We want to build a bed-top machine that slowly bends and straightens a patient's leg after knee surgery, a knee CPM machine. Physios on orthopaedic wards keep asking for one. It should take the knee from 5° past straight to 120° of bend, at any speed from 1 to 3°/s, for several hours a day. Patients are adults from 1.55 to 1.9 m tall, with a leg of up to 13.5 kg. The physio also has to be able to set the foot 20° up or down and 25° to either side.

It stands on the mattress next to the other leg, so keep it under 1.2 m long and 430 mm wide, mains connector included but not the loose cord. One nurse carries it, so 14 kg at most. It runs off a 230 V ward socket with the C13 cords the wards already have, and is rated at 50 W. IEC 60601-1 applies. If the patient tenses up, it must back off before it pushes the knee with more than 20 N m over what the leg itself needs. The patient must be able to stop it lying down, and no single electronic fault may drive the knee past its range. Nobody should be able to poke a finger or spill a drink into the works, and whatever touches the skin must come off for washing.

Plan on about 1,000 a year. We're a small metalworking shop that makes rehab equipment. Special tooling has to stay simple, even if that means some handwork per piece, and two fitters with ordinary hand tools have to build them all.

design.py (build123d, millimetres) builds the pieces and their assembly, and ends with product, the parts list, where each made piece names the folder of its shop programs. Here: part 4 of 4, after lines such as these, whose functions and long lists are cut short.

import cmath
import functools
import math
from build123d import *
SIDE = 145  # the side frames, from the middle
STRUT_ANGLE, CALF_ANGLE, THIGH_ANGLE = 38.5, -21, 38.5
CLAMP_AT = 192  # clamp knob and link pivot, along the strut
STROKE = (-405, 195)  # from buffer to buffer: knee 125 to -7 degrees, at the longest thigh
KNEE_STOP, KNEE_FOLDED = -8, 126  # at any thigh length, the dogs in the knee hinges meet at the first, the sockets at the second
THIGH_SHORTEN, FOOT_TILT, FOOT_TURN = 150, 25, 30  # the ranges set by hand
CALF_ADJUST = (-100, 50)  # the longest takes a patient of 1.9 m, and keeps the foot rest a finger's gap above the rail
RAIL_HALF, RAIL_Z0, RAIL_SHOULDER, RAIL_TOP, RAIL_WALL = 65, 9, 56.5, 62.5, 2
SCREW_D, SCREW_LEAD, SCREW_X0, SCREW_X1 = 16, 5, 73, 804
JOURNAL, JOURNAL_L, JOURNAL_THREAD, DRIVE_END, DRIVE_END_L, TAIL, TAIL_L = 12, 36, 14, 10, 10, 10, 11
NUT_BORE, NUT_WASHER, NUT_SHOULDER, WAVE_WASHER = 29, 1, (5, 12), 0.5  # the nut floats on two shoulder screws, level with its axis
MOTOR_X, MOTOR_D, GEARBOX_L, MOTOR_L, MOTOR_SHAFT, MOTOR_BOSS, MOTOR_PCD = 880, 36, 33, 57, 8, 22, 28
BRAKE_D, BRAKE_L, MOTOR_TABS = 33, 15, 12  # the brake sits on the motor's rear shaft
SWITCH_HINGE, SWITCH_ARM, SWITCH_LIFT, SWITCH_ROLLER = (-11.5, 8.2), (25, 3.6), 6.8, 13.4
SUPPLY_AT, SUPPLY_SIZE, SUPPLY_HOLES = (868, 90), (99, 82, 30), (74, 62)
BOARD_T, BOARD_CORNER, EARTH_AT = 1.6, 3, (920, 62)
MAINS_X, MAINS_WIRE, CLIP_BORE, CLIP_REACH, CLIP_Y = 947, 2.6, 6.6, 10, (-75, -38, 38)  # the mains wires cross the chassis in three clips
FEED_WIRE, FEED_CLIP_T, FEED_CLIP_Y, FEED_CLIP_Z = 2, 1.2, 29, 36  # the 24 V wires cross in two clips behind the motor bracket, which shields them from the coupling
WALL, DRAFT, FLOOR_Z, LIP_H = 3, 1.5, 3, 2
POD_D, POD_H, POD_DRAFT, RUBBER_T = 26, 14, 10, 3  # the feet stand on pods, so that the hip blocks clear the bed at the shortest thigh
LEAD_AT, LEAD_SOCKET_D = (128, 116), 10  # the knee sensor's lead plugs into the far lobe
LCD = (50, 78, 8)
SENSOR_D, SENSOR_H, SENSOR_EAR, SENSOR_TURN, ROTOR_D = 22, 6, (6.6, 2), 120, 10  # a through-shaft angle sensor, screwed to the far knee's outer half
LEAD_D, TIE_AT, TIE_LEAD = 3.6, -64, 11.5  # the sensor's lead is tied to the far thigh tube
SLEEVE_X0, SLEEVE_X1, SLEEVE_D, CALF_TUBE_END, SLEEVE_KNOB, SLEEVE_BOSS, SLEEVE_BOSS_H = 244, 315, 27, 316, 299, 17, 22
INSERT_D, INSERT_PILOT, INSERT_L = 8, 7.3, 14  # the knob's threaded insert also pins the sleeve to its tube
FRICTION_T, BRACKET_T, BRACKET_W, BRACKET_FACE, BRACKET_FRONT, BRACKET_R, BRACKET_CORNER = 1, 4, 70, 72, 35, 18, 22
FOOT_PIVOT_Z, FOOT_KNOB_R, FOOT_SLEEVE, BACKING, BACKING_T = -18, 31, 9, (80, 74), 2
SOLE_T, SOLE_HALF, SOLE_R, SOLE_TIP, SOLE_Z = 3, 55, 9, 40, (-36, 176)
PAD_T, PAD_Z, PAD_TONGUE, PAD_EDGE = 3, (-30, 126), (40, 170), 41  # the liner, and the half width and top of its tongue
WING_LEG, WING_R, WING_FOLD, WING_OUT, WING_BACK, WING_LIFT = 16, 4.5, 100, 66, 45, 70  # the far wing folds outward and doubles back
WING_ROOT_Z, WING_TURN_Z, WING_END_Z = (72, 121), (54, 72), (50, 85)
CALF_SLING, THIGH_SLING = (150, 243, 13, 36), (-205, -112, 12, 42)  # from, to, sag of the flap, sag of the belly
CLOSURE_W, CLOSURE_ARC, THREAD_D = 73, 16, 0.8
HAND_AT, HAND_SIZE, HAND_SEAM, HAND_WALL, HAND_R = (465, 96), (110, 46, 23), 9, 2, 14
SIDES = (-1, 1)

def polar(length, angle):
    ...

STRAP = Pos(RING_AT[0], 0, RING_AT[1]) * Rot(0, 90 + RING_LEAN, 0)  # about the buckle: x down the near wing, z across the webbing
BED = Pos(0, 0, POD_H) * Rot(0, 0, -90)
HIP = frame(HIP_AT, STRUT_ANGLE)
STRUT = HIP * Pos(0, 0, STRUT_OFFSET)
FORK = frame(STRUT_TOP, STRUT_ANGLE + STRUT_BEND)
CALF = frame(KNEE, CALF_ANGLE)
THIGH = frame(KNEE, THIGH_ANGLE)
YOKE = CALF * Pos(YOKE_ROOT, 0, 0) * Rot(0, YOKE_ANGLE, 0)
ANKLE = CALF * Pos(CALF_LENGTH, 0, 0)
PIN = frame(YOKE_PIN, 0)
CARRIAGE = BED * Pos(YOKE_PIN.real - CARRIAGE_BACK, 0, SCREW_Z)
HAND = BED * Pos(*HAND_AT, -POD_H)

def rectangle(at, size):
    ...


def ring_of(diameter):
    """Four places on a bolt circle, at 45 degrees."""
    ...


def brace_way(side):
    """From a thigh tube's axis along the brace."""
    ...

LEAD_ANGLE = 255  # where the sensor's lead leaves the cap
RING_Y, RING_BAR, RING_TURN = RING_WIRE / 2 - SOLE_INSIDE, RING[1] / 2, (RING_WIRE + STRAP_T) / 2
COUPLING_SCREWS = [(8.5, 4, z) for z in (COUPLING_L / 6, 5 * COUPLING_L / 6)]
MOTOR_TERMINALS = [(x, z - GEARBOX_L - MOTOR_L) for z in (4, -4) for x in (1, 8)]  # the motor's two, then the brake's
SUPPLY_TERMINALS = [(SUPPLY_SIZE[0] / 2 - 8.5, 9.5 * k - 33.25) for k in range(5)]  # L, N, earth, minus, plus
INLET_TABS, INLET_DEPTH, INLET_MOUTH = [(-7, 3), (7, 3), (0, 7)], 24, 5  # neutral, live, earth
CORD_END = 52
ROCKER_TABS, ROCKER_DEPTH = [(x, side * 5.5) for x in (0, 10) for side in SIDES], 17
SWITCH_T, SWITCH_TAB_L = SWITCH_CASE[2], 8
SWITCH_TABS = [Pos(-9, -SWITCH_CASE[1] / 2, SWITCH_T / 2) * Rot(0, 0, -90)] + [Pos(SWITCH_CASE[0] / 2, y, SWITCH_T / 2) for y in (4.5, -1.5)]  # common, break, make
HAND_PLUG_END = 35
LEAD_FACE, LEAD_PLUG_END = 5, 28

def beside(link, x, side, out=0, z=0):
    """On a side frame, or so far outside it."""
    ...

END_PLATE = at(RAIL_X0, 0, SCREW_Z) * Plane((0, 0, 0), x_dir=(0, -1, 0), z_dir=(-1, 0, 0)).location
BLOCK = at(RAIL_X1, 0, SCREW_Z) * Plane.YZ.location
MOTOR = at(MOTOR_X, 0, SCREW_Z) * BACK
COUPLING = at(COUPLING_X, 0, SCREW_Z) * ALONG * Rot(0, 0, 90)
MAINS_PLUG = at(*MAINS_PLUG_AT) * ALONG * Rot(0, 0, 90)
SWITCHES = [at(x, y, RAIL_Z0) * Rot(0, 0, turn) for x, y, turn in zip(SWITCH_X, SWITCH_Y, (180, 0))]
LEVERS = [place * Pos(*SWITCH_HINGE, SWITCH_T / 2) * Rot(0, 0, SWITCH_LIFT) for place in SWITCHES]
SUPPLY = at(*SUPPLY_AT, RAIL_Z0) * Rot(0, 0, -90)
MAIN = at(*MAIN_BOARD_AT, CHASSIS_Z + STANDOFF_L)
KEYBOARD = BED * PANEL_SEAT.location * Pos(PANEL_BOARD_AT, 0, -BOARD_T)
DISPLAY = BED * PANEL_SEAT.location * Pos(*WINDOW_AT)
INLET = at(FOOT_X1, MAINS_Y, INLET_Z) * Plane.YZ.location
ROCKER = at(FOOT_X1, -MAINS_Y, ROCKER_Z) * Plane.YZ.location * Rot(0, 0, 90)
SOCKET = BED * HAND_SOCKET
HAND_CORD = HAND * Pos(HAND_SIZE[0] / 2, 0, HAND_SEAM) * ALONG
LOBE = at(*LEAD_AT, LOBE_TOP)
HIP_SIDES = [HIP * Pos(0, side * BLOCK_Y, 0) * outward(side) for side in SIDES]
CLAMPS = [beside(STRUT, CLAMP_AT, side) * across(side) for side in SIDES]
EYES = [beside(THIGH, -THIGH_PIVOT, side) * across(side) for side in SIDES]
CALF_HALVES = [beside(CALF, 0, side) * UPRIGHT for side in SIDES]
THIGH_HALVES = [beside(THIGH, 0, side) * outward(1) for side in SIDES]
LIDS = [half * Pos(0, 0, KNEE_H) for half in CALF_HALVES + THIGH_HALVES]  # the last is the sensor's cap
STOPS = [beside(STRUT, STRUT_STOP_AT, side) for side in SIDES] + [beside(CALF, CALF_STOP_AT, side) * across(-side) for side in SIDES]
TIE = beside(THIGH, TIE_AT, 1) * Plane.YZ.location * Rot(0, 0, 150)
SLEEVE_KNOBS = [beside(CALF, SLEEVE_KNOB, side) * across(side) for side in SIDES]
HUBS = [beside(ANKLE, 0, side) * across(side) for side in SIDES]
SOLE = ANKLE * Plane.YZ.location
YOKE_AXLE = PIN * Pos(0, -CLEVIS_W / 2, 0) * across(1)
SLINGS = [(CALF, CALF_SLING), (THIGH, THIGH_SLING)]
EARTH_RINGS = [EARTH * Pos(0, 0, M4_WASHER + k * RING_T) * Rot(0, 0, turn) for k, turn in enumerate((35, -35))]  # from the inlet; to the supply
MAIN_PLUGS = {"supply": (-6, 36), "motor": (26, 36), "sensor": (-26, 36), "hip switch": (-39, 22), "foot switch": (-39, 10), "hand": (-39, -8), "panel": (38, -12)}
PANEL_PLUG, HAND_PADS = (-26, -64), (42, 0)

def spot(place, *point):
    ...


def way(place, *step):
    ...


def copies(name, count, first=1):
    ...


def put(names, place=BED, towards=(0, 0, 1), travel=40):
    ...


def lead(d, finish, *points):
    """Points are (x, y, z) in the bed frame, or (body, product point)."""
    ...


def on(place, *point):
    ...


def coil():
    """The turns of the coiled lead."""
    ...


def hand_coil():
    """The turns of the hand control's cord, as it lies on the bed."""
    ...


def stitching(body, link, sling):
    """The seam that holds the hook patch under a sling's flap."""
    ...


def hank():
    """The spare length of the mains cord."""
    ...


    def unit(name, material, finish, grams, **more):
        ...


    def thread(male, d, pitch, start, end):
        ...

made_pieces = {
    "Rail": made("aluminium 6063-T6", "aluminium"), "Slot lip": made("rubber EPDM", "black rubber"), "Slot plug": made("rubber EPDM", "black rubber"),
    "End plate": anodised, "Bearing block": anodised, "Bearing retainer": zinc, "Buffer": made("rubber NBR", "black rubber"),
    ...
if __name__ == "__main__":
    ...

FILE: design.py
    # Screws and nuts on the carriage, the end switches, the hip blocks, the telescopes' stops and every pivot are set with medium threadlocker
    standard = {
        "End plate screw": "ISO4762 M5x20", "Block screw": "ISO4762 M5x30", "Retainer screw": "ISO4762 M4x10", "Nut washer": "ISO7089 M5", "Nut spring": "DIN137 M5",
        "Fixed bearing outer ring": "BEARING 6001", "Fixed bearing inner ring": "BEARING 6001",
        "Floating bearing outer ring": "BEARING 6000", "Floating bearing inner ring": "BEARING 6000", "Lock nut": "ISO4035 M12x1",
        "Motor screw": "ISO4762 M3x8", "Coupling screw": "ISO4762 M3x12", "Bracket screw": "ISO7045 M3x6", "Switch screw": "ISO7045 M3x16", "Switch washer": "ISO7089 M3",
        "Lug screw": "ISO4762 M4x25", "Cam screw": "ISO10642 M3x8", "Clip screw": "ISO7045 M4x5", "Inlet screw": "ISO10642 M3x10", "Inlet nut": "ISO4032 M3",
        "Stop screw": "ISO7045 M3x5", "Feed clip screw": "ISO7045 M4x5",
        "Rail screw": "ISO7380 M4x8", "Chassis screw": "ISO7380 M5x12", "Standoff": "STANDOFF M3x10",
        "Supply screw": "ISO7045 M3x5",  # it may enter the supply by 2 at most
        "Board screw": "ISO7045 M3x6", "Earth stud": "STUD M4x12", "Earth washer": "ISO7089 M4", "Earth nut": "ISO10511 M4",
        "Floor screw": "ISO10642 M3x6", "Housing screw": "TAPPING 4.2x16", "Rubber foot": "FOOT 20x3", "Panel screw": "TAPPING 2.9x8",
        "Hand control screw": "TAPPING 2.9x9.5", "Hip block screw": "ISO4762 M4x12", "Strut set screw": "ISO4026 M5x5", "Pivot screw": "ISO7380 M4x10",
        "Link washer": "ISO7089 M6", "Link screw": "ISO7380 M6x10", "Knee clip": "DIN6799 6", "Cover screw": "TAPPING 2.9x9.5",
        "Sensor screw": "TAPPING 2.9x9.5", "Yoke clip": "DIN6799 5",
        "Hub screw": "ISO7380 M6x20", "Clinch nut": "CLINCH M6", "Pivot stud": "STUD M6x16", "Clamp stud": "STUD M6x20",
        "Foot washer": "ISO7089 M6", "Dome nut": "DIN1587 M6",
    }
    BALL_SCREW = "ball screw and nut 16 x 5, thread 731 long, 13.5 kN"
    GEAR_MOTOR = "DC motor with planetary gearbox, dia. 36, 19 to 1, 24 V 1 A, 300 rpm, 0.6 N m, with spring-applied rear brake 0.06 N m, 24 V 3 W"
    END_SWITCH, MAINS_SWITCH = "V3 microswitch 28 x 16 with roller lever 25, gold contacts, 0.1 A 30 V, overtravel 1.6", "green lit mains rocker switch 32 x 25, two poles, 16 A 230 V"
    ANGLE_SENSOR = "through-shaft Hall angle sensor 22 x 6, D bore 6, two separate ratiometric outputs, 160 degrees, 5 V 16 mA"
    GX12 = "GX aviation connector, 12 mm panel socket, 4 pins, 125 V, 5 A"
    circlip = unit("shaft circlip DIN 471 10 x 1, groove 9.6 x 1.1", "spring steel", "blackened spring steel", 0.4, flexible=True)

    def spring_pin(length):
        return unit(f"spring pin 4 x {length} to ISO 8752", "spring steel", "stainless steel", round(0.06 * length, 1))

    def plain_bush(size, grams):
        return unit(f"flanged plain bush {size}, plastic", "filled pa6 with solid lubricant", "dark grey plastic", grams)

    def star_knob(stud):
        return unit(f"six-lobed star knob 38, M6x{stud} stud", "steel stud in a moulded grip", "black plastic", 19, threads=[thread(True, 6, 1, (0, 0, 0), (0, 0, -stud))])

    units = {
        "Ball screw": unit(BALL_SCREW, "bearing steel", "bright steel", 1100, threads=[thread(True, 12, 1, (0, 0, -JOURNAL_L), (0, 0, JOURNAL_THREAD - JOURNAL_L))]),
        "Ball nut": unit(BALL_SCREW, "bearing steel", "grey steel", 220),
        "Nut screw": unit("shoulder screw 5 x 12, M4, 12.9", "alloy steel", "blackened steel", 4, threads=[thread(True, 4, 0.7, (0, 0, -NUT_SHOULDER[1]), (0, 0, -NUT_SHOULDER[1] - 8))]),
        "Coupling": unit("Oldham coupling 25 x 30 with clamping hubs, bores 10 and 8, 3 N m", "aluminium", "aluminium", 28, threads=[thread(False, 3, 0.5, (x, -0.5, z), (x, -8.5, z)) for x, y, z in COUPLING_SCREWS]),
        "Gear motor": unit(GEAR_MOTOR, "steel and zinc", "steel", 430, threads=[thread(False, 3, 0.5, (*p, 0), (*p, -7)) for p in ring_of(MOTOR_PCD)]),
        "Motor shaft": unit(GEAR_MOTOR, "steel C45", "steel", 11),
        "End switch": unit(END_SWITCH, "pbt", "black plastic", 6.1), "Switch lever": unit(END_SWITCH, "stainless steel 301", "stainless steel", 0.8),
        "Screw circlip": circlip, "Link circlip": circlip,
        "Hip bush": plain_bush("12 x 14 x 9, flange 20", 0.8), "Knee bush": plain_bush("8 x 10 x 10, flange 15", 0.55),
        "Lug bush": unit("wrapped plain bush 6 x 8 x 4, steel, bronze and PTFE", "steel", "tin", 0.7),
        "Power supply": unit("enclosed medical power supply 24 V 50 W, 2.2 A, 99 x 82 x 30, IEC 60601-1, 2 x MOPP, with terminal cover", "aluminium", "aluminium", 230, threads=[thread(False, 3, 0.5, (*p, 0), (*p, 3)) for p in rectangle((0, 0), SUPPLY_HOLES)]),
        "Earth terminal": unit("insulated ring terminal M4 for a 0.75 mm2 wire", "copper, tinned", "tin", 0.6),
        "Mains inlet": unit("IEC appliance inlet C14, 10 A, with two fuses 5 x 20 T 1 A, screwed", "pa6", "black plastic", 17),
        "Wire clip": unit("screw-down nylon cable clamp for a bundle of 6.6, hole 4.3", "pa66", "black plastic", 0.6),
        "Feed clip": unit("screw-down nylon cable clamp for a bundle of 4, hole 4.3", "pa66", "black plastic", 0.55),
        "Mains cord connector": unit("C13 connector of the mains cord, 10 A 250 V", "pvc", "black plastic", 32),
        "Mains plug": unit("moulded earthed mains plug CEE 7/7, 16 A 250 V", "pvc", "black plastic", 45),
        "Mains switch": unit(MAINS_SWITCH, "pa66", "black plastic", 12), "Mains rocker": unit(MAINS_SWITCH, "pc", "#0f9a62 plastic", 4),
        "Hand control socket": unit(GX12, "zinc alloy, nickel plated", "nickel", 6.2, threads=[thread(True, 12, 1, (0, 0, 0), (0, 0, 9.5))]),
        "Socket nut": unit("panel nut M12 x 1", "brass, nickel plated", "nickel", 1, threads=[thread(False, 12, 1, (0, 0, 0), (0, 0, 2.4))]),
        "Hand control plug": unit("GX aviation plug GX12-4, 4 contacts, 5 mm cable, 125 V, 5 A", "zinc alloy, nickel plated", "nickel", 12.6, threads=[thread(False, 12, 1, (0, 0, 5.5), (0, 0, 9.5))]),
        "Display": unit("graphic LCD 128 x 64 with backlight, chip on glass, 78 x 50, 5 V 0.2 W", "glass", "#14141a plastic", 32),
        "Angle sensor": unit(ANGLE_SENSOR, "pbt", "black plastic", 4), "Sensor rotor": unit(ANGLE_SENSOR, "pbt", "white plastic", 0.8),
        "Lead socket": unit("M8 panel socket, A-coded, 4 contacts, fitted from behind, M10 x 0.75", "brass, nickel plated", "nickel", 6,
                            threads=[thread(True, LEAD_SOCKET_D, 0.75, (0, 0, -WALL), (0, 0, LEAD_FACE)), thread(False, 8, 1, (0, 0, LEAD_FACE - 7), (0, 0, LEAD_FACE))]),
        "Lead socket nut": unit("panel nut M10 x 0.75", "brass, nickel plated", "nickel", 1, threads=[thread(False, LEAD_SOCKET_D, 0.75, (0, 0, 0), (0, 0, 2.5))]),
        "Lead plug": unit("circular plug M8 A, 4 pins, straight, moulded on a coiled lead, 30 V, 3 A", "brass, nickel plated", "black plastic", 5, threads=[thread(True, 8, 1, (0, 0, LEAD_FACE - 6), (0, 0, LEAD_FACE))]),
        "Hand control sleeve": unit("strain relief sleeve, moulded on a 3.6 mm lead", "TPE", "black rubber", 0.7),
        "Knob insert": unit("self-tapping threaded insert M6, thin wall, outside 8 x 1, 14 long", "steel", "zinc steel", 2.4,
                            threads=[thread(True, INSERT_D, -1, (0, 0, 0), (0, 0, INSERT_L)), thread(False, 6, 1, (0, 0, 0), (0, 0, INSERT_L))]),
        "Pad rivet": unit("post of a two-part rivet, head 7, for a grip of 5", "brass, nickel plated", "nickel", 0.5),
        "Rivet cap": unit("cap of a two-part rivet, head 7", "brass, nickel plated", "nickel", 0.3),
        "Flange pin": spring_pin(18), "Socket pin": spring_pin(24), "Branch pin": spring_pin(20),
        "Pivot sleeve nut": unit("sleeve nut M4 x 15, flat head 12, hexagon socket 3, steel", "mild steel S235", "zinc steel", 3.5, threads=[thread(False, 4, 0.7, (0, 0, -15), (0, 0, -2.5))]),
        "Thigh length knob": star_knob(20), "Calf length knob": star_knob(16),
        "Foot knob": unit("six-lobed star knob 38, M6 bush", "pa6, glass-filled", "black plastic", 16, threads=[thread(False, 6, 1, (0, 0, 0), (0, 0, 12))]),
        "Ankle knob": unit("knurled clamping knob 25 with long neck, M6x14 stud", "steel stud in a moulded grip", "#2b2a2e plastic", 17, threads=[thread(True, 6, 1, (0, 0, 0), (0, 0, -14))]),
        "Tube plug": unit("tube end plug, short, for tube dia. 19 x 1.3", "polyethylene", "black plastic", 1),
        "Strut plug": unit("tube end plug, short, for tube dia. 16 x 2.5", "polyethylene", "black plastic", 0.7),
        "Knee shim": unit("shim ring 8 x 14 x 1, steel, DIN 988", "steel", "steel", 0.8), "Shoe shim": unit("shim ring 9 x 15 x 0.5, steel, DIN 988", "steel", "steel", 0.45),
        "Hub washer": unit("large or penny washer ISO7093 M6, 18 x 1.6, zinc steel", "mild steel", "zinc steel", 2.8),
        "Cable tie": unit("cable tie 3.6 x 140, nylon, 180 N", "pa66", "black plastic", 0.4, flexible=True),
        "Buckle": unit("rectangular ring for 38 mm webbing", "acetal", "black plastic", 3),
    }

    ACROSS, ENDWAYS = way(BED, 0, 1, 0), way(BED, 1, 0, 0)
    FOOTWARD, HIPWARD, BELOW = (1, 0, 0), (-1, 0, 0), (0, 0, -1)
    NAMES = ("left", "right")

    def pair(name, k, each=2):
        """The copies on one side."""
        return copies(name, each, each * k + 1)

    def hinge(name, body, moves, place, limits=None, axis=ACROSS, **more):
        return {"name": name, "type": "hinge", "on": body, "moves": moves, "at": spot(place, 0, 0, 0), "axis": axis, **({"range": limits} if limits else {}), **more}

    def slide(name, body, moves, place, limits, **more):
        return {"name": name, "type": "slide", "on": body, "moves": moves, "at": spot(place, 0, 0, 0), "axis": way(place, 1, 0, 0), "range": list(limits), **more}

    def pin(first, second, place):
        return {"between": [first, second], "at": spot(place, 0, 0, 0), "axis": ACROSS}

    def joined(how, *pairs):
        return [[a, b, how] for many, b in pairs for a in ([many] if isinstance(many, str) else many)]

    def each(how, first, second, count=2):
        return [[a, b, how] for a, b in zip(copies(first, count), copies(second, count))]

    upper_struts, thigh_tubes, sleeves, wings = ([f"{name} {side}-1" for side in NAMES] for name in ("Upper strut", "Thigh tube", "Sleeve", "Foot wing"))
    wrap = ["Sole pad-1", *wings, "Wing cuff-1", "Wing binding-1", "Upper wing binding-1", "Lower wing binding-1", "Buckle-1", "Buckle loop-1", "Heel strap-1", "Strap closure-1"]
    socket_tubes, knee_pins = copies("Calf tube", 2) + thigh_tubes, ["Knee pin-1", "Sensor pin-1"]

    def on_board(name, high=BOARD_T + 7, x=0, y=0):
        return on(MAIN, MAIN_PLUGS[name][0] + x, MAIN_PLUGS[name][1] + y, high)

    def supply_terminal(k, out=0, high=SUPPLY_SIZE[2] - 10):
        return on(SUPPLY, SUPPLY_TERMINALS[k][0] + out, SUPPLY_TERMINALS[k][1], high)

    def inlet_tab(k, behind=0):
        return on(INLET, *INLET_TABS[k], -INLET_DEPTH - 8 - behind)

    def rocker_tab(k, behind=0):
        return on(ROCKER, *ROCKER_TABS[k], -ROCKER_DEPTH - 9 - behind)

    def motor_tab(k, out=0):
        return on(MOTOR, MOTOR_TERMINALS[k][0], -MOTOR_TABS - 10 - out, MOTOR_TERMINALS[k][1])

    def mains_run(k):
        """A mains wire's way through the clips from the rocker's side; under the motor the four lie side by side."""
        x, z = rectangle((MAINS_X, RAIL_Z0 + CLIP_BORE / 2 + 1), (MAINS_WIRE, MAINS_WIRE))[k]
        flat = [(MAINS_X + MAINS_WIRE * (k - 1.5), y, RAIL_Z0 + MAINS_WIRE / 2 + 0.2) for y in (-12, 12)]
        held = [(x, y + 6 * side, z) for y in CLIP_Y for side in SIDES]
        return held[:4] + flat + held[4:]

    def feed_run(side):
        """A 24 V wire's way through its two clips and over the gearbox."""
        x, z = MOTOR_X + FEED_CLIP_T + FEED_WIRE + side * FEED_WIRE / 2, FEED_CLIP_Z + CLIP_REACH
        half = [(x - 5, FEED_CLIP_Y + 13 + side, z), *[(x, FEED_CLIP_Y + along, z) for along in (7, 0, -7)], (x, 9, z + 7)]
        return half + [(x, -y, z) for x, y, z in reversed(half)]

    def switch_tab(k, tab, behind=0):
        return on(SWITCHES[k] * SWITCH_TABS[tab], SWITCH_TAB_L + behind, 0, 0)

    def aside(name, steps, place=BED, towards=(0, 0, 1), travel=40):
        """A group that is built aside, and then put in."""
        return [{"group": name, "steps": steps}, put("@" + name, place, towards, travel)]

    def clipped(name, place, towards):
        return {"put": [name], "path": [[11 * v for v in way(place, *towards)], [30 * v for v in way(place, 0, 0, 1)]]}

    def sideways(name, sense=1, travel=40, first=1, count=1):
        return [put(copies(name, count, first + k * count), BED, (0, sense * side, 0), travel) for k, side in enumerate(SIDES)]

    def wound(*names):
        return [{"put": [name], "in_place": "wound"} for name in names]

    def knee(k):
        thigh_side, calf_side, n = THIGH_HALVES[k], CALF_HALVES[k], k + 1
        sensor = [put(names, thigh_side) for names in (["Angle sensor-1", "Sensor rotor-1"], copies("Sensor screw", 2), "Sensor cap-1")]
        return [put(f"Knee half-{n + 2}"), put(f"Knee bush-{n}", calf_side), put(f"Knee half-{n}", calf_side), put(knee_pins[k], calf_side), put(f"Knee shim-{n}", thigh_side),
                clipped(f"Knee clip-{n}", thigh_side, (0, -1, 0)), put(f"Knee cover-{n}", calf_side), put(pair("Cover screw", k), calf_side),
                *(sensor if k else [put("Knee cover-3", thigh_side)]), put(pair("Cover screw", k + 2), thigh_side)]

    def end_switch(k):
        return [put([f"End switch-{k + 1}", f"Switch lever-{k + 1}"]), put(f"Switch plate-{k + 1}"), put(pair("Switch washer", k), BED, BELOW), put(pair("Switch screw", k), BED, BELOW)]

    def calf_side(k):
        steps = [put(f"Calf tube-{k + 1}"), put(f"Calf lug-{k + 1}", CALF, BELOW), put(f"Stop boss-{k + 3}", STOPS[k + 2]), put(f"Lug bush-{k + 1}", CALF_HALVES[0]),
                 put(sleeves[k], CALF, FOOTWARD, 90), put(f"Knob insert-{k + 1}", SLEEVE_KNOBS[k])]
        return aside(f"calf tube {NAMES[k]}", steps, YOKE, HIPWARD)

    drive = [
        put("Rail-1"), *[put(seal, BED, FOOTWARD, 700) for seal in copies("Slot lip", 2)], put("Slot plug-1", BED, HIPWARD),
        *aside("carriage unit", [put("Carriage-1"), *sideways("Shoe shim", count=2), *sideways("Guide shoe", count=2), put("Carriage lug-1"), put(copies("Lug screw", 2), BED, (0, -1, 0)), *sideways("Yoke bush"),
                                 put(copies("Nut washer", 2), BED, HIPWARD), put(["Ball screw-1", "Ball nut-1"], BED, HIPWARD, 380), put(copies("Nut spring", 2), BED, HIPWARD), put(copies("Nut screw", 2), BED, HIPWARD),
                                 put("Switch cam-1", BED, BELOW), put(copies("Cam screw", 2), BED, BELOW)], BED, FOOTWARD, 750),
        *aside("hip end", [put("End plate-1"), put("Buffer-1", BED, FOOTWARD)], END_PLATE, travel=50), put(copies("End plate screw", 4), END_PLATE),
        put(["Floating bearing outer ring-1", "Floating bearing inner ring-1"], END_PLATE), put("Screw circlip-1", END_PLATE),
        *aside("foot end", [put("Bearing block-1"), put("Buffer-2", BED, HIPWARD)], BLOCK, travel=90), put(copies("Block screw", 4), BLOCK),
        *[put([f"Fixed bearing outer ring-{n}", f"Fixed bearing inner ring-{n}"], BLOCK, travel=60) for n in (1, 2)],
        *[put(names, BLOCK, travel=50) for names in ("Bearing retainer-1", copies("Retainer screw", 4), "Bearing spacer-1", "Lock nut-1", "Lock nut-2", "Coupling-1")],
        *aside("foot chassis", [put("Foot chassis-1"), put(copies("Standoff", 4) + ["Earth stud-1"], BED, BELOW), put("Power supply-1"), put(copies("Supply screw", 4), BED, BELOW),
                                *[put(name) for name in ("Earth washer-1", "Earth terminal-1", "Earth terminal-2", "Earth washer-2", "Earth nut-1")],
                                *end_switch(1)], BED, BELOW, 60),
        *aside("hip chassis", [put("Hip chassis-1"), *end_switch(0)], BED, BELOW), put(copies("Rail screw", 6) + copies("Chassis screw", 2), BED, BELOW),
        *aside("motor", [put(["Gear motor-1", "Motor shaft-1"]), put("Motor bracket-1", MOTOR), put(copies("Motor screw", 4), MOTOR)], BED, FOOTWARD, 100),
        put(copies("Bracket screw", 2), travel=60), put(copies("Coupling screw", 2), COUPLING, (0, 1, 0)), put("Main board-1"), put(copies("Board screw", 4)),
        put(copies("Wire clip", 3)), put(copies("Clip screw", 3)), put(copies("Feed clip", 2), BED, FOOTWARD), put(copies("Feed clip screw", 2), BED, FOOTWARD),
        put("Hip shaft-1", BED, (0, 1, 0), 260), *sideways("Hip bush"), *sideways("Hip flange"), put(copies("Flange pin", 2), HIP, FOOTWARD),
    ]
    housings = [
        put("Hip housing bottom-1", BED, BELOW, 60),
        put("Foot housing bottom-1", BED, BELOW, 80), put(copies("Floor screw", 8), BED, BELOW),
        {"put": ["Hand control socket-1"], "path": [way(SOCKET, 0, 0, -11), [0, 0, 70]]}, put("Socket nut-1", SOCKET),
        # Inlet and rocker are fitted and wired while the housing is open
        put("Mains inlet-1", INLET), put(copies("Inlet screw", 2), INLET), put(copies("Inlet nut", 2), INLET, BELOW, 8), put(["Mains switch-1", "Mains rocker-1"], ROCKER),
        *aside("hip cover", [put("Hip housing top-1"), put("Lead socket-1", BED, BELOW), put("Lead socket nut-1")], travel=60),
        *aside("foot cover", [put("Foot housing top-1"), put("Display window-1"), put("Keypad overlay-1"),
                              *aside("panel", [put("Panel board-1"), put("Display-1", KEYBOARD)], KEYBOARD, BELOW, 60), put(copies("Panel screw", 5), KEYBOARD, BELOW, 60)], travel=60),
        put(copies("Housing screw", 10), BED, BELOW, 90), put(copies("Rubber foot", 8), BED, BELOW),
    ]
    struts = [step for k, (n, side) in enumerate(zip((1, 2), SIDES)) for step in (
        *aside(f"hip block {NAMES[k]}", [put(f"Hip block-{n}"), put(f"Lower strut-{n}", STRUT, FOOTWARD), put(f"Strut set screw-{n}", HIP_SIDES[k], BELOW), put(f"Strut plug-{n}", STRUT, HIPWARD)], HIP_SIDES[k]),
        put(pair("Hip block screw", k), HIP_SIDES[k]),
        *aside(f"strut {NAMES[k]}", [put(upper_struts[k]), put(f"Fork end-{n}", FORK, FOOTWARD), put(f"Clamp boss-{n}", CLAMPS[k]), put(f"Stop boss-{n}", STOPS[k])], STRUT, FOOTWARD, 80),
        put(f"Stop screw-{n}", STOPS[k]))]
    leg_frame = [
        put(thigh_tubes[0]), put("Thigh brace-1", THIGH, tuple(brace_way(-1))), put(thigh_tubes[1], THIGH, tuple(-brace_way(1))), *sideways("Link boss"), put(copies("Tube plug", 2), THIGH, HIPWARD),
        *[step for k in (0, 1) for step in aside(f"knee {NAMES[k]}", knee(k), THIGH, FOOTWARD, 50)], put(copies("Socket pin", 2, 3), THIGH),
        *aside("calf frame", [put("Yoke-1"), put("Clevis-1", YOKE, FOOTWARD), *calf_side(0), *calf_side(1), *sideways("Branch pin")], CALF, FOOTWARD, 50),
        put(copies("Socket pin", 2), CALF),
    ]
    foot_rest = [
        put("Foot bracket-1"), *sideways("Clinch nut", -1), *sideways("Friction disc"),
        *[step for n, hub in zip((1, 2), HUBS) for step in aside(f"extension {n}", [put(f"Ankle hub-{n}"), put(f"Extension-{n}", ANKLE, HIPWARD)], hub)],
        *sideways("Hub washer", -1), *sideways("Hub screw", -1), *sideways("Ankle knob"),
        *aside("foot plate", [put("Foot plate-1"), put(["Pivot stud-1", "Clamp stud-1"], ANKLE, HIPWARD), put("Pad tape-1", ANKLE, HIPWARD), *sideways("Pad rivet"), *sideways("Rivet cap", -1),
                              put("Backing plate-1", SOLE), put("Pivot sleeve-1", SOLE)], ANKLE, HIPWARD, 130),
        put(copies("Foot washer", 2), SOLE), put("Dome nut-1", SOLE), put("Foot knob-1", SOLE),
    ]
    order = [
        *drive, *housings, *struts, *aside("leg frame", leg_frame, travel=120),
        *sideways("Pivot sleeve nut", -1), *sideways("Pivot screw"), put("Yoke pin-1", YOKE_AXLE, BELOW), clipped("Yoke clip-1", YOKE_AXLE, HIPWARD),
        *[step for n, place in zip((1, 2), CLAMPS) for step in aside(f"link {n}", [put(f"Curved link-{n}"), put([f"Link bush-{n}", f"Link bush-{n + 2}"], place)], place)],
        *sideways("Link circlip"), *sideways("Link washer"), *sideways("Link screw"), *sideways("Thigh length knob"),
        *aside("foot rest", foot_rest, CALF, FOOTWARD, 180), *[put(f"Stop screw-{k + 1}", STOPS[k]) for k in (2, 3)], *sideways("Calf length knob"), {"put": ["Cable tie-1"], "in_place": "tied"},
        # Bindings and closures are sewn on flat; each sling is then wrapped round its tubes and closed by hook and loop
        *wound("Calf sling-1", "Thigh sling-1", *[c for name in ("Calf binding", "Thigh binding", "Flap binding", "Sling closure") for c in copies(name, 2)]),
        # The foot wrap is sewn flat, pressed on its tape, and its strap is threaded through the buckle
        *aside("foot wrap", [put("Sole pad-1"), put(wings, ANKLE, HIPWARD), put("Wing binding-1", BED, (0, -1, 0)), put("Wing cuff-1", BED, (0, -1, 0)),
                             put("Upper wing binding-1", ANKLE), put("Lower wing binding-1", ANKLE, BELOW),
                             *aside("buckle", [put("Buckle-1"), {**put("Buckle loop-1", ANKLE * STRAP, (0, 1, 0)), "turn": {"at": spot(ANKLE * STRAP, -RING_BAR, RING_Y, 0), "axis": way(ANKLE * STRAP, 0, 0, 1), "angle": 90}}], ANKLE * STRAP, FOOTWARD),
                             {"put": ["Heel strap-1"], "in_place": "threaded"}, put("Strap closure-1", ANKLE * STRAP, BELOW)], ANKLE, HIPWARD, 60),
        *aside("hand control", [put("Hand control top-1"), *[put(name, BED, BELOW) for name in ("Hand control keys-1", "Hand control board-1", "Hand control sleeve-1", "Hand control bottom-1", copies("Hand control screw", 2))]]),
        put("Lead plug-1"), put("Hand control plug-1", SOCKET), put("Mains cord connector-1", INLET), put("Mains plug-1"),
    ]

    out = polar(1, LEAD_ANGLE)
    knee_drawn = THIGH_ANGLE - CALF_ANGLE

    product = {
        "name": "Knee continuous passive motion machine",
        "yearly": 1000,
        "pieces": {**{name: {"folder": name.lower().replace(" ", "_"), **piece} for name, piece in made_pieces.items()},
                   **{name: {"bought": size} for name, size in standard.items()}, **units},
        "bodies": {
            "base": ["Rail-1"],
            "screw": ["Ball screw-1", *copies("Fixed bearing inner ring", 2), "Floating bearing inner ring-1", "Screw circlip-1", "Bearing spacer-1", *copies("Lock nut", 2), "Coupling-1", *copies("Coupling screw", 2), "Motor shaft-1"],
            "carriage": ["Carriage-1", "Ball nut-1", "Carriage lug-1", "Switch cam-1", *copies("Guide shoe", 4), *copies("Shoe shim", 4),
                         *[c for name in ("Nut washer", "Nut spring", "Nut screw", "Cam screw", "Lug screw", "Yoke bush") for c in copies(name, 2)]],
            "hip": ["Hip shaft-1", *copies("Hip block screw", 4), *[c for name in ("Hip flange", "Flange pin", "Hip block", "Strut set screw", "Lower strut", "Strut plug") for c in copies(name, 2)]],
            **{f"strut {side}": [upper_struts[k], *[f"{name}-{k + 1}" for name in ("Fork end", "Pivot sleeve nut", "Pivot screw", "Clamp boss", "Link circlip", "Thigh length knob", "Stop boss", "Stop screw")]] for k, side in enumerate(NAMES)},
            **{f"link {side}": [f"Curved link-{k + 1}", f"Link bush-{k + 1}", f"Link bush-{k + 3}"] for k, side in enumerate(NAMES)},
            "thigh": [*thigh_tubes, "Thigh brace-1", "Knee cover-3", "Sensor cap-1", "Angle sensor-1", "Cable tie-1", "Thigh sling-1", "Flap binding-2", "Sling closure-2",
                      *copies("Knee half", 2, 3), *copies("Socket pin", 2, 3), *copies("Cover screw", 4, 5),
                      *[c for name in ("Link boss", "Link washer", "Link screw", "Tube plug", "Knee bush", "Sensor screw", "Thigh binding") for c in copies(name, 2)]],
            "calf": ["Yoke-1", *sleeves, "Clevis-1", "Yoke pin-1", "Yoke clip-1", *knee_pins, "Sensor rotor-1", "Calf sling-1", "Flap binding-1", "Sling closure-1",
                     *copies("Cover screw", 4), *copies("Stop boss", 2, 3), *copies("Stop screw", 2, 3),
                     *[c for name in ("Calf tube", "Calf lug", "Lug bush", "Knee half", "Socket pin", "Knee shim", "Knee clip", "Knee cover", "Knob insert", "Calf length knob", "Branch pin", "Calf binding") for c in copies(name, 2)]],
            **{f"extension {side}": [f"{name}-{k + 1}" for name in ("Extension", "Ankle hub", "Hub washer", "Hub screw")] for k, side in enumerate(NAMES)},
            "foot bracket": ["Foot bracket-1", *copies("Friction disc", 2), *copies("Clinch nut", 2), *copies("Ankle knob", 2)],
            "foot plate": ["Foot plate-1", "Backing plate-1", "Pivot stud-1", "Clamp stud-1", "Pivot sleeve-1", "Dome nut-1", "Foot knob-1", "Pad tape-1", *wrap,
                           *copies("Foot washer", 2), *copies("Pad rivet", 2), *copies("Rivet cap", 2)],
            "hip switch lever": ["Switch lever-1"], "foot switch lever": ["Switch lever-2"], "rocker": ["Mains rocker-1"],
        },
        "joins": [
            *joined("press", (copies("Slot lip", 2), "Rail-1"), (copies("Yoke bush", 2), "Carriage lug-1"), (copies("Hip bush", 2), "Hip chassis-1"),
                    (copies("Flange pin", 2), "Hip shaft-1"), (copies("Branch pin", 2), "Yoke-1"),
                    (["Link bush-1", "Link bush-3"], "Curved link-1"), (["Link bush-2", "Link bush-4"], "Curved link-2")),
            # A push fit on h6 journals; the two nuts and the circlip hold the rings
            *joined("press", (copies("Fixed bearing inner ring", 2) + ["Floating bearing inner ring-1"], "Ball screw-1")),
            # The pegs need only keep the shoes on until the rail's channels shut them in
            *joined("press", (copies("Guide shoe", 4), "Carriage-1")),
            # Self-clinching: the sheet flows into a groove under each flush head, which isn't drawn
            *joined("press", (copies("Standoff", 4) + ["Earth stud-1"], "Foot chassis-1"), (copies("Clinch nut", 2), "Foot bracket-1"), (["Pivot stud-1", "Clamp stud-1"], "Foot plate-1")),
            ["Mains cord connector-1", "Mains inlet-1", "press"],  # plugged in, and held by its contact springs
            *joined("clamp", (["Ball screw-1", "Motor shaft-1"], "Coupling-1")),
            ["Mains switch-1", "Foot housing bottom-1", "snap"],
            *joined("glue", ("Slot plug-1", "Rail-1"), ("Buffer-1", "End plate-1"), ("Buffer-2", "Bearing block-1"), (copies("Rubber foot", 4), "Hip housing bottom-1"), (copies("Rubber foot", 4, 5), "Foot housing bottom-1"),
                    (["Keypad overlay-1", "Display window-1"], "Foot housing top-1"), ("Display-1", "Panel board-1"),
                    (copies("Friction disc", 2), "Foot bracket-1"), ("Pad tape-1", "Foot plate-1")),
            *joined("weld", *zip(copies("Fork end", 2), upper_struts), *zip(copies("Clamp boss", 2), upper_struts), *zip(copies("Link boss", 2), thigh_tubes),
                    *zip(copies("Stop boss", 4), upper_struts + copies("Calf tube", 2)), (thigh_tubes, "Thigh brace-1"), ("Clevis-1", "Yoke-1")),
            *each("weld", "Calf lug", "Calf tube"),
            *joined("press", *zip(copies("Socket pin", 4), socket_tubes), *zip(copies("Tube plug", 2), thigh_tubes),
                    *zip(copies("Knee bush", 2), copies("Knee half", 2, 3)), *zip(copies("Branch pin", 2), sleeves), *zip(knee_pins, copies("Knee half", 2))),
            *each("press", "Flange pin", "Hip flange"), *each("press", "Socket pin", "Knee half", 4), *each("press", "Lug bush", "Calf lug"),
            *each("press", "Rivet cap", "Pad rivet"), *each("press", "Strut plug", "Lower strut"),
            *joined("sew", (copies("Calf binding", 2) + ["Flap binding-1", "Sling closure-1"], "Calf sling-1"), (copies("Thigh binding", 2) + ["Flap binding-2", "Sling closure-2"], "Thigh sling-1"),
                    (["Pad tape-1", *wings, "Heel strap-1"], "Sole pad-1"), (["Wing binding-1", "Wing cuff-1", "Buckle loop-1"], wings[0]),
                    (["Upper wing binding-1", "Lower wing binding-1", "Heel strap-1"], wings[1]), ("Strap closure-1", "Heel strap-1"), ("Buckle-1", "Buckle loop-1")),
            ["Cable tie-1", thigh_tubes[1], "tie"],
        ],

        "joints": [
            # This is the stroke at the longest thigh. At any length the controller ends it at -5 degrees, the knee's comparator drops K1 at -6.5, and the dogs meet at -8
            slide("carriage", "base", "carriage", CARRIAGE, STROKE, after={"thigh length": 0, "thigh length right": 0}),
            hinge("screw", "base", "screw", BLOCK, axis=ENDWAYS),
            hinge("yoke", "carriage", "calf", PIN),
            hinge("knee", "calf", "thigh", CALF, [knee_drawn - KNEE_FOLDED, knee_drawn - KNEE_STOP], after={"thigh length": -THIGH_SHORTEN / 2}),
            hinge("hip", "base", "hip", HIP),
            slide("thigh length", "hip", "strut left", beside(STRUT, CLAMP_AT, -1), (-THIGH_SHORTEN, 0), holds_by=["Thigh length knob-1", "Lower strut-1"]),
            slide("thigh length right", "hip", "strut right", beside(STRUT, CLAMP_AT, 1), (-THIGH_SHORTEN, 0), holds_by=["Thigh length knob-2", "Lower strut-2"]),
            *[hinge(f"link {side}", f"strut {side}", f"link {side}", place) for side, place in zip(NAMES, CLAMPS)],
            slide("calf length", "calf", "extension left", beside(CALF, SLEEVE_KNOB, -1), CALF_ADJUST, holds_by=["Calf length knob-1", "Extension-1"]),
            slide("calf length right", "calf", "extension right", beside(CALF, SLEEVE_KNOB, 1), CALF_ADJUST, holds_by=["Calf length knob-2", "Extension-2"]),
            hinge("foot tilt", "extension left", "foot bracket", HUBS[0], [-FOOT_TILT, FOOT_TILT], holds_by=["Friction disc-1", "Ankle hub-1"]),
            hinge("foot turn", "foot bracket", "foot plate", SOLE * Pos(0, FOOT_PIVOT_Z, BRACKET_FACE), [-FOOT_TURN, FOOT_TURN], way(SOLE, 0, 0, 1), holds_by=["Foot washer-2", "Foot bracket-1"], after={"far wing": WING_LIFT}),
            *[hinge(f"{end} switch", "base", f"{end} switch lever", place, [0, SWITCH_LIFT], [0, 0, -1]) for end, place in zip(("hip", "foot"), LEVERS)],
            hinge("mains switch", "base", "rocker", ROCKER * Pos(0, 0, 1.1), [0, 16], way(ROCKER, 0, 1, 0), holds_by=["Mains rocker-1", "Mains switch-1"]),
        ],
        "stops": [{"joint": "carriage", "at": STROKE[0], "between": ["Ball nut-1", "Buffer-1"]}, {"joint": "carriage", "at": STROKE[1], "between": ["Carriage-1", "Buffer-2"]},
                  {"joint": "knee", "at": knee_drawn - KNEE_STOP, "between": ["Knee half-1", "Knee half-3"]},
                  *[{"joint": name, "at": end, "between": [f"Stop screw-{n}", f"Lower strut-{n}"]} for n, name in ((1, "thigh length"), (2, "thigh length right")) for end in (-THIGH_SHORTEN, 0)],
                  *[{"joint": name, "at": end, "between": [f"Stop screw-{n + 2}", f"Extension-{n}"]} for n, name in ((1, "calf length"), (2, "calf length right")) for end in CALF_ADJUST]],
        "loops": [*[pin(f"strut {name}", "calf", beside(FORK, 0, side)) for name, side in zip(NAMES, SIDES)],
                  *[pin(f"link {name}", "thigh", place) for name, place in zip(NAMES, EYES)],
                  pin("extension right", "foot bracket", HUBS[1])],
        "couples": [{"follows": "screw", "drive": "carriage", "ratio": -360 / SCREW_LEAD, "between": ["Ball screw-1", "Ball nut-1"], "unit": True}],
        "bends": [[seal, "Carriage lug-1"] for seal in copies("Slot lip", 2)],
        # The open far wing is lifted out of the bracket's way before the foot plate is turned
        "limbs": [{"name": "far wing", "of": wings[1], "box": [[-BRACKET_FRONT, SOLE_HALF + 2, 0], [PAD_EDGE, SIDE, SOLE_Z[1]]], "at": spot(ANKLE, PAD_EDGE - WING_LEG - WING_R, SOLE_HALF + 2, WING_ROOT_Z[0]),
                   "axis": way(ANKLE, 0, 0, 1), "range": [0, WING_LIFT], "with": ["Upper wing binding-1", "Lower wing binding-1"]}],
        "followers": [{"joint": "hip switch", "between": ["Switch lever-1", "Switch cam-1"], "toward": -1}, {"joint": "foot switch", "between": ["Switch lever-2", "Switch cam-1"], "toward": -1}],
        # 0.6 N m at 1 A would give 680 N through the 5 mm lead; fixed resistors limit the bridge to 0.58 A, 370 N. The leg and the shoes' drag ask 285 N at most.
        # The controller turns back at 15 N m on the knee over what the leg itself asks. Behind it, comparators drop relay K1 without its help:
        # in flexion at 340 N when straight, 160 N at 90 degrees and 100 N at 120; in extension at 310 N.
        # The brake closes whenever relay K1 is out: 0.06 N m through 19 to 1 holds 1400 N at the nut.
        "drives": [{"joint": "carriage", "by": ["Gear motor-1", "Motor shaft-1"], "rated": 370, "peak": 370, "speed": 25, "brake": True}],
        "tools": [{"on": "Calf sling-1", "at": spot(CALF, sum(CALF_SLING[:2]) / 2, 0, -CALF_SLING[2]), "payload_kg": 13.5}],  # the leg lies on both slings and the foot rest
        # Rails: mains 230 V 0.3 A from the fused inlet through the two-pole switch to the supply, in double-insulated wires with locking receptacles,
        # clipped to the chassis and apart from all other leads; earth to a stud of its own in the chassis, and on to the supply and its minus.
        # 24 V 2.2 A from the supply to the main board, clipped behind the motor bracket (VH plug); 5 V 0.5 A from the board's step-down converter.
        # Motor, 1 A rated, limited to 0.58 A: H-bridge on the main board behind a soft-starting transistor and relay K1, by two 0.5 mm2 wires.
        # Brake, 24 V 0.13 A: behind both too, by two wires in the motor's four-way Micro-Fit plug.
        # Stop key of the hand control: a microswitch's break contact in K1's self-holding coil circuit, by the coiled four-core cord and the GX12 socket.
        # End switches: break contacts in the same circuit, by two wires each, the hip's (PH plug) through the near side of the rail, the foot's on an XH plug.
        # Knee angle sensor: one output to the controller, the other to the comparators, by the coiled four-core lead, the M8 socket and a lead through the far side of the rail (ZH plug).
        # Keys and display: ribbon to the panel board, with a loop that lets the cover stand beside the housing.
        "cables": [
            lead(6.5, "black rubber", on(INLET, 0, INLET_MOUTH, CORD_END), on(INLET, 0, INLET_MOUTH, CORD_END + 12), (1065, 116, 14), (1100, 170, 4 - POD_H), *hank(),
                 (1005, 255, 6), (975, 212, 4 - POD_H), on(MAINS_PLUG, 0, 0, CORD_END + 18), on(MAINS_PLUG, 0, 0, CORD_END)),
            *[lead(MAINS_WIRE, colour, rocker_tab(k), rocker_tab(k, 7), (934 + 3 * k, -94 + 3 * k, 17), *mains_run(k + 2), (950 + 3 * k, 62, 16), (934, 82 + 3 * k, 20), (926 - 3 * k, 91 + 8 * k, 25), inlet_tab(k, 4), inlet_tab(k))
              for k, colour in enumerate(("blue plastic", "brown plastic"))],
            *[lead(MAINS_WIRE, colour, rocker_tab(k + 2), rocker_tab(k + 2, 8), (928 + 3 * k, -96 + 6 * k, 26), (938, -88 + 3 * k, 14 + 3 * k), *mains_run(k), (944, 55 + 3 * k, 22), (930, 62 + 3 * k, 38), (905, 64 + 3 * k, 42), (862 - 9.5 * k, 64 + 3 * k, 42),
                   supply_terminal(1 - k, 2, 32), supply_terminal(1 - k, 13, 27), supply_terminal(1 - k, 9, 21), supply_terminal(1 - k)) for k, colour in enumerate(("blue plastic", "brown plastic"))],
            lead(2.2, "green plastic", inlet_tab(2), inlet_tab(2, 3), (926, 96, 34), (930, 88, 13), (941, 80, 11), on(EARTH_RINGS[0], 16, 0, 1.65)),
            lead(2.2, "green plastic", on(EARTH_RINGS[1], 16, 0, 1.65), on(EARTH_RINGS[1], 21, 0, 6), (932, 52, 30), (918, 58, 42), (868, 60, 42), supply_terminal(2, 2, 31), supply_terminal(2, 13, 27), supply_terminal(2, 9, 22), supply_terminal(2)),
            lead(1.8, "green plastic", supply_terminal(2), supply_terminal(2, 10, 19), supply_terminal(3, 10, 19), supply_terminal(3)),
            *[lead(FEED_WIRE, colour, supply_terminal(k), supply_terminal(k, 9, 21), supply_terminal(k, 13, 27), supply_terminal(k, 9, 34), *feed_run(side), on_board("supply", 24, 2 * side, 3), on_board("supply", 9, 2 * side))
              for k, colour, side in ((3, "black plastic", -1), (4, "red plastic", 1))],
            *[lead(d, colour, motor_tab(k), motor_tab(k, 1.5), (961 + k, -22, 45 + 2 * k), (948, -28 - k, 47 + 2 * k), (920, -40, 42 + 2 * k), on_board("motor", 24, x, y + 2), on_board("motor", 11, x, y))
              for k, (d, colour, (x, y)) in enumerate(zip((1.8, 1.8, 1.3, 1.3), ("black plastic", "red plastic", "#7a3fa0 plastic", "#7a3fa0 plastic"), rectangle((0, 0), (3, 3))))],
            *[lead(1.3, colour, switch_tab(0, tab), switch_tab(0, tab, 4), over, (44 + k, -20, 27), (54 + k, -40, 27), (64, -54, 28 + k), *[(x, -55, 32 + k) for x in (80, 440, 805)], (822, -62, 40 + k),
                   on_board("hip switch", 22, 0, k), on_board("hip switch", y=k)) for k, tab, over, colour in ((-1, 1, (25, -14, 23), "grey plastic"), (1, 0, (52, 12, 27), "white plastic"))],
            *[lead(1.3, colour, switch_tab(1, tab), switch_tab(1, tab, 4), *low, (832 + k, -43 - k, 24), (826 - k, -66, 44), on_board("foot switch", 24, 0, 1.25 * k), on_board("foot switch", y=1.25 * k))
              for k, tab, low, colour in ((-1, 0, [], "yellow plastic"), (1, 1, [(870, -24, 12), (863, -36, 11), (843, -42, 14)], "orange plastic"))],
            lead(LEAD_D, "black rubber", on(SOCKET, 0, 0, -10), (818, 104, 26), (816, 84, 46), (814, 56, 61), (814, 0, 61), (818, -60, 58), (830, -90, 48), on_board("hand", 24), on_board("hand")),
            *[lead(1, "grey plastic", on_board("panel", 11, 0, core), on_board("panel", 21, -8, core), (875, -108 + core, 38), (848, -110 + core, 39), (840, -110 + core, 47), (848, -110 + core, 55), (868, -108 + core, 55),
                   (879 + 0.7 * core, -100 - 0.7 * core, 50), on(KEYBOARD, PANEL_PLUG[0] + core, PANEL_PLUG[1] - 8, -17), on(KEYBOARD, PANEL_PLUG[0] + core, PANEL_PLUG[1], -9)) for core in (1.27 * (k - 4.5) for k in range(10))],
            lead(0.5, "brown plastic", *[on(DISPLAY, -LCD[0] / 2 - out, 0, z) for out, z in ((0, 6), (2, 5), (2.5, 0))]),  # the display's flat tail
            lead(LEAD_D, "black rubber", on(HAND, *HAND_PADS, HAND_SEAM), on(HAND_CORD, 0, 0, 0), on(HAND_CORD, 0, 0, 22), *hand_coil(), (738, 106, 10), on(SOCKET, 0, 0, HAND_PLUG_END + 14), on(SOCKET, 0, 0, HAND_PLUG_END)),
            lead(LEAD_D, "black rubber", *[("thigh", spot(LIDS[3], r * out.real, r * out.imag, 2)) for r in (SENSOR_D / 2, 22, 30)], ("thigh", spot(THIGH, 0, SIDE + 10, -44)), ("thigh", spot(THIGH, -22, SIDE + 2, -44)), ("thigh", spot(THIGH, -42, SIDE - 5, -30)),
                 *[("thigh", spot(TIE, 0, TIE_LEAD + off, z)) for off, z in ((6, 11), (0, 4), (0, -4), (6, -11))],
                 *coil(), on(LOBE, 14, 2, 46), on(LOBE, 0, 0, LEAD_PLUG_END + 8), on(LOBE, 0, 0, LEAD_PLUG_END)),
            lead(LEAD_D, "black rubber", on(LOBE, 0, 0, -12), on(LOBE, -2, 2, -22), (108, 132, 11), (88, 128, 10), (96, 110, 10), (116, 100, 12), (112, 80, 14), (98, 76, 16), (74, 77, 20), (62, 65, 24), (74, 54, 30),
                 (100, 55, 32), (440, 55, 32), (796, 55, 36), (808, 55, 46), (809, 46, 58), (809, 0, 57), (812, -40, 58), (836, -50, 50), on_board("sensor", 24), on_board("sensor", BOARD_T + 4.5)),
            *[lead(THREAD_D, "black fabric", *stitching(body, *sling)) for body, sling in zip(("calf", "thigh"), SLINGS)],
        ],
        "order": order,
        "show": [{"move": {"carriage": to, "thigh length": 0}, "seconds": seconds} for to, seconds in ((STROKE[1], 1.5), (STROKE[0], 3), (0, 2))],
        "carries": [{"on": ["Calf sling-1", "Thigh sling-1"], "newtons": 135}],
        "spec": {"grams": 11500, "volts": 230, "watts": 50},
    }
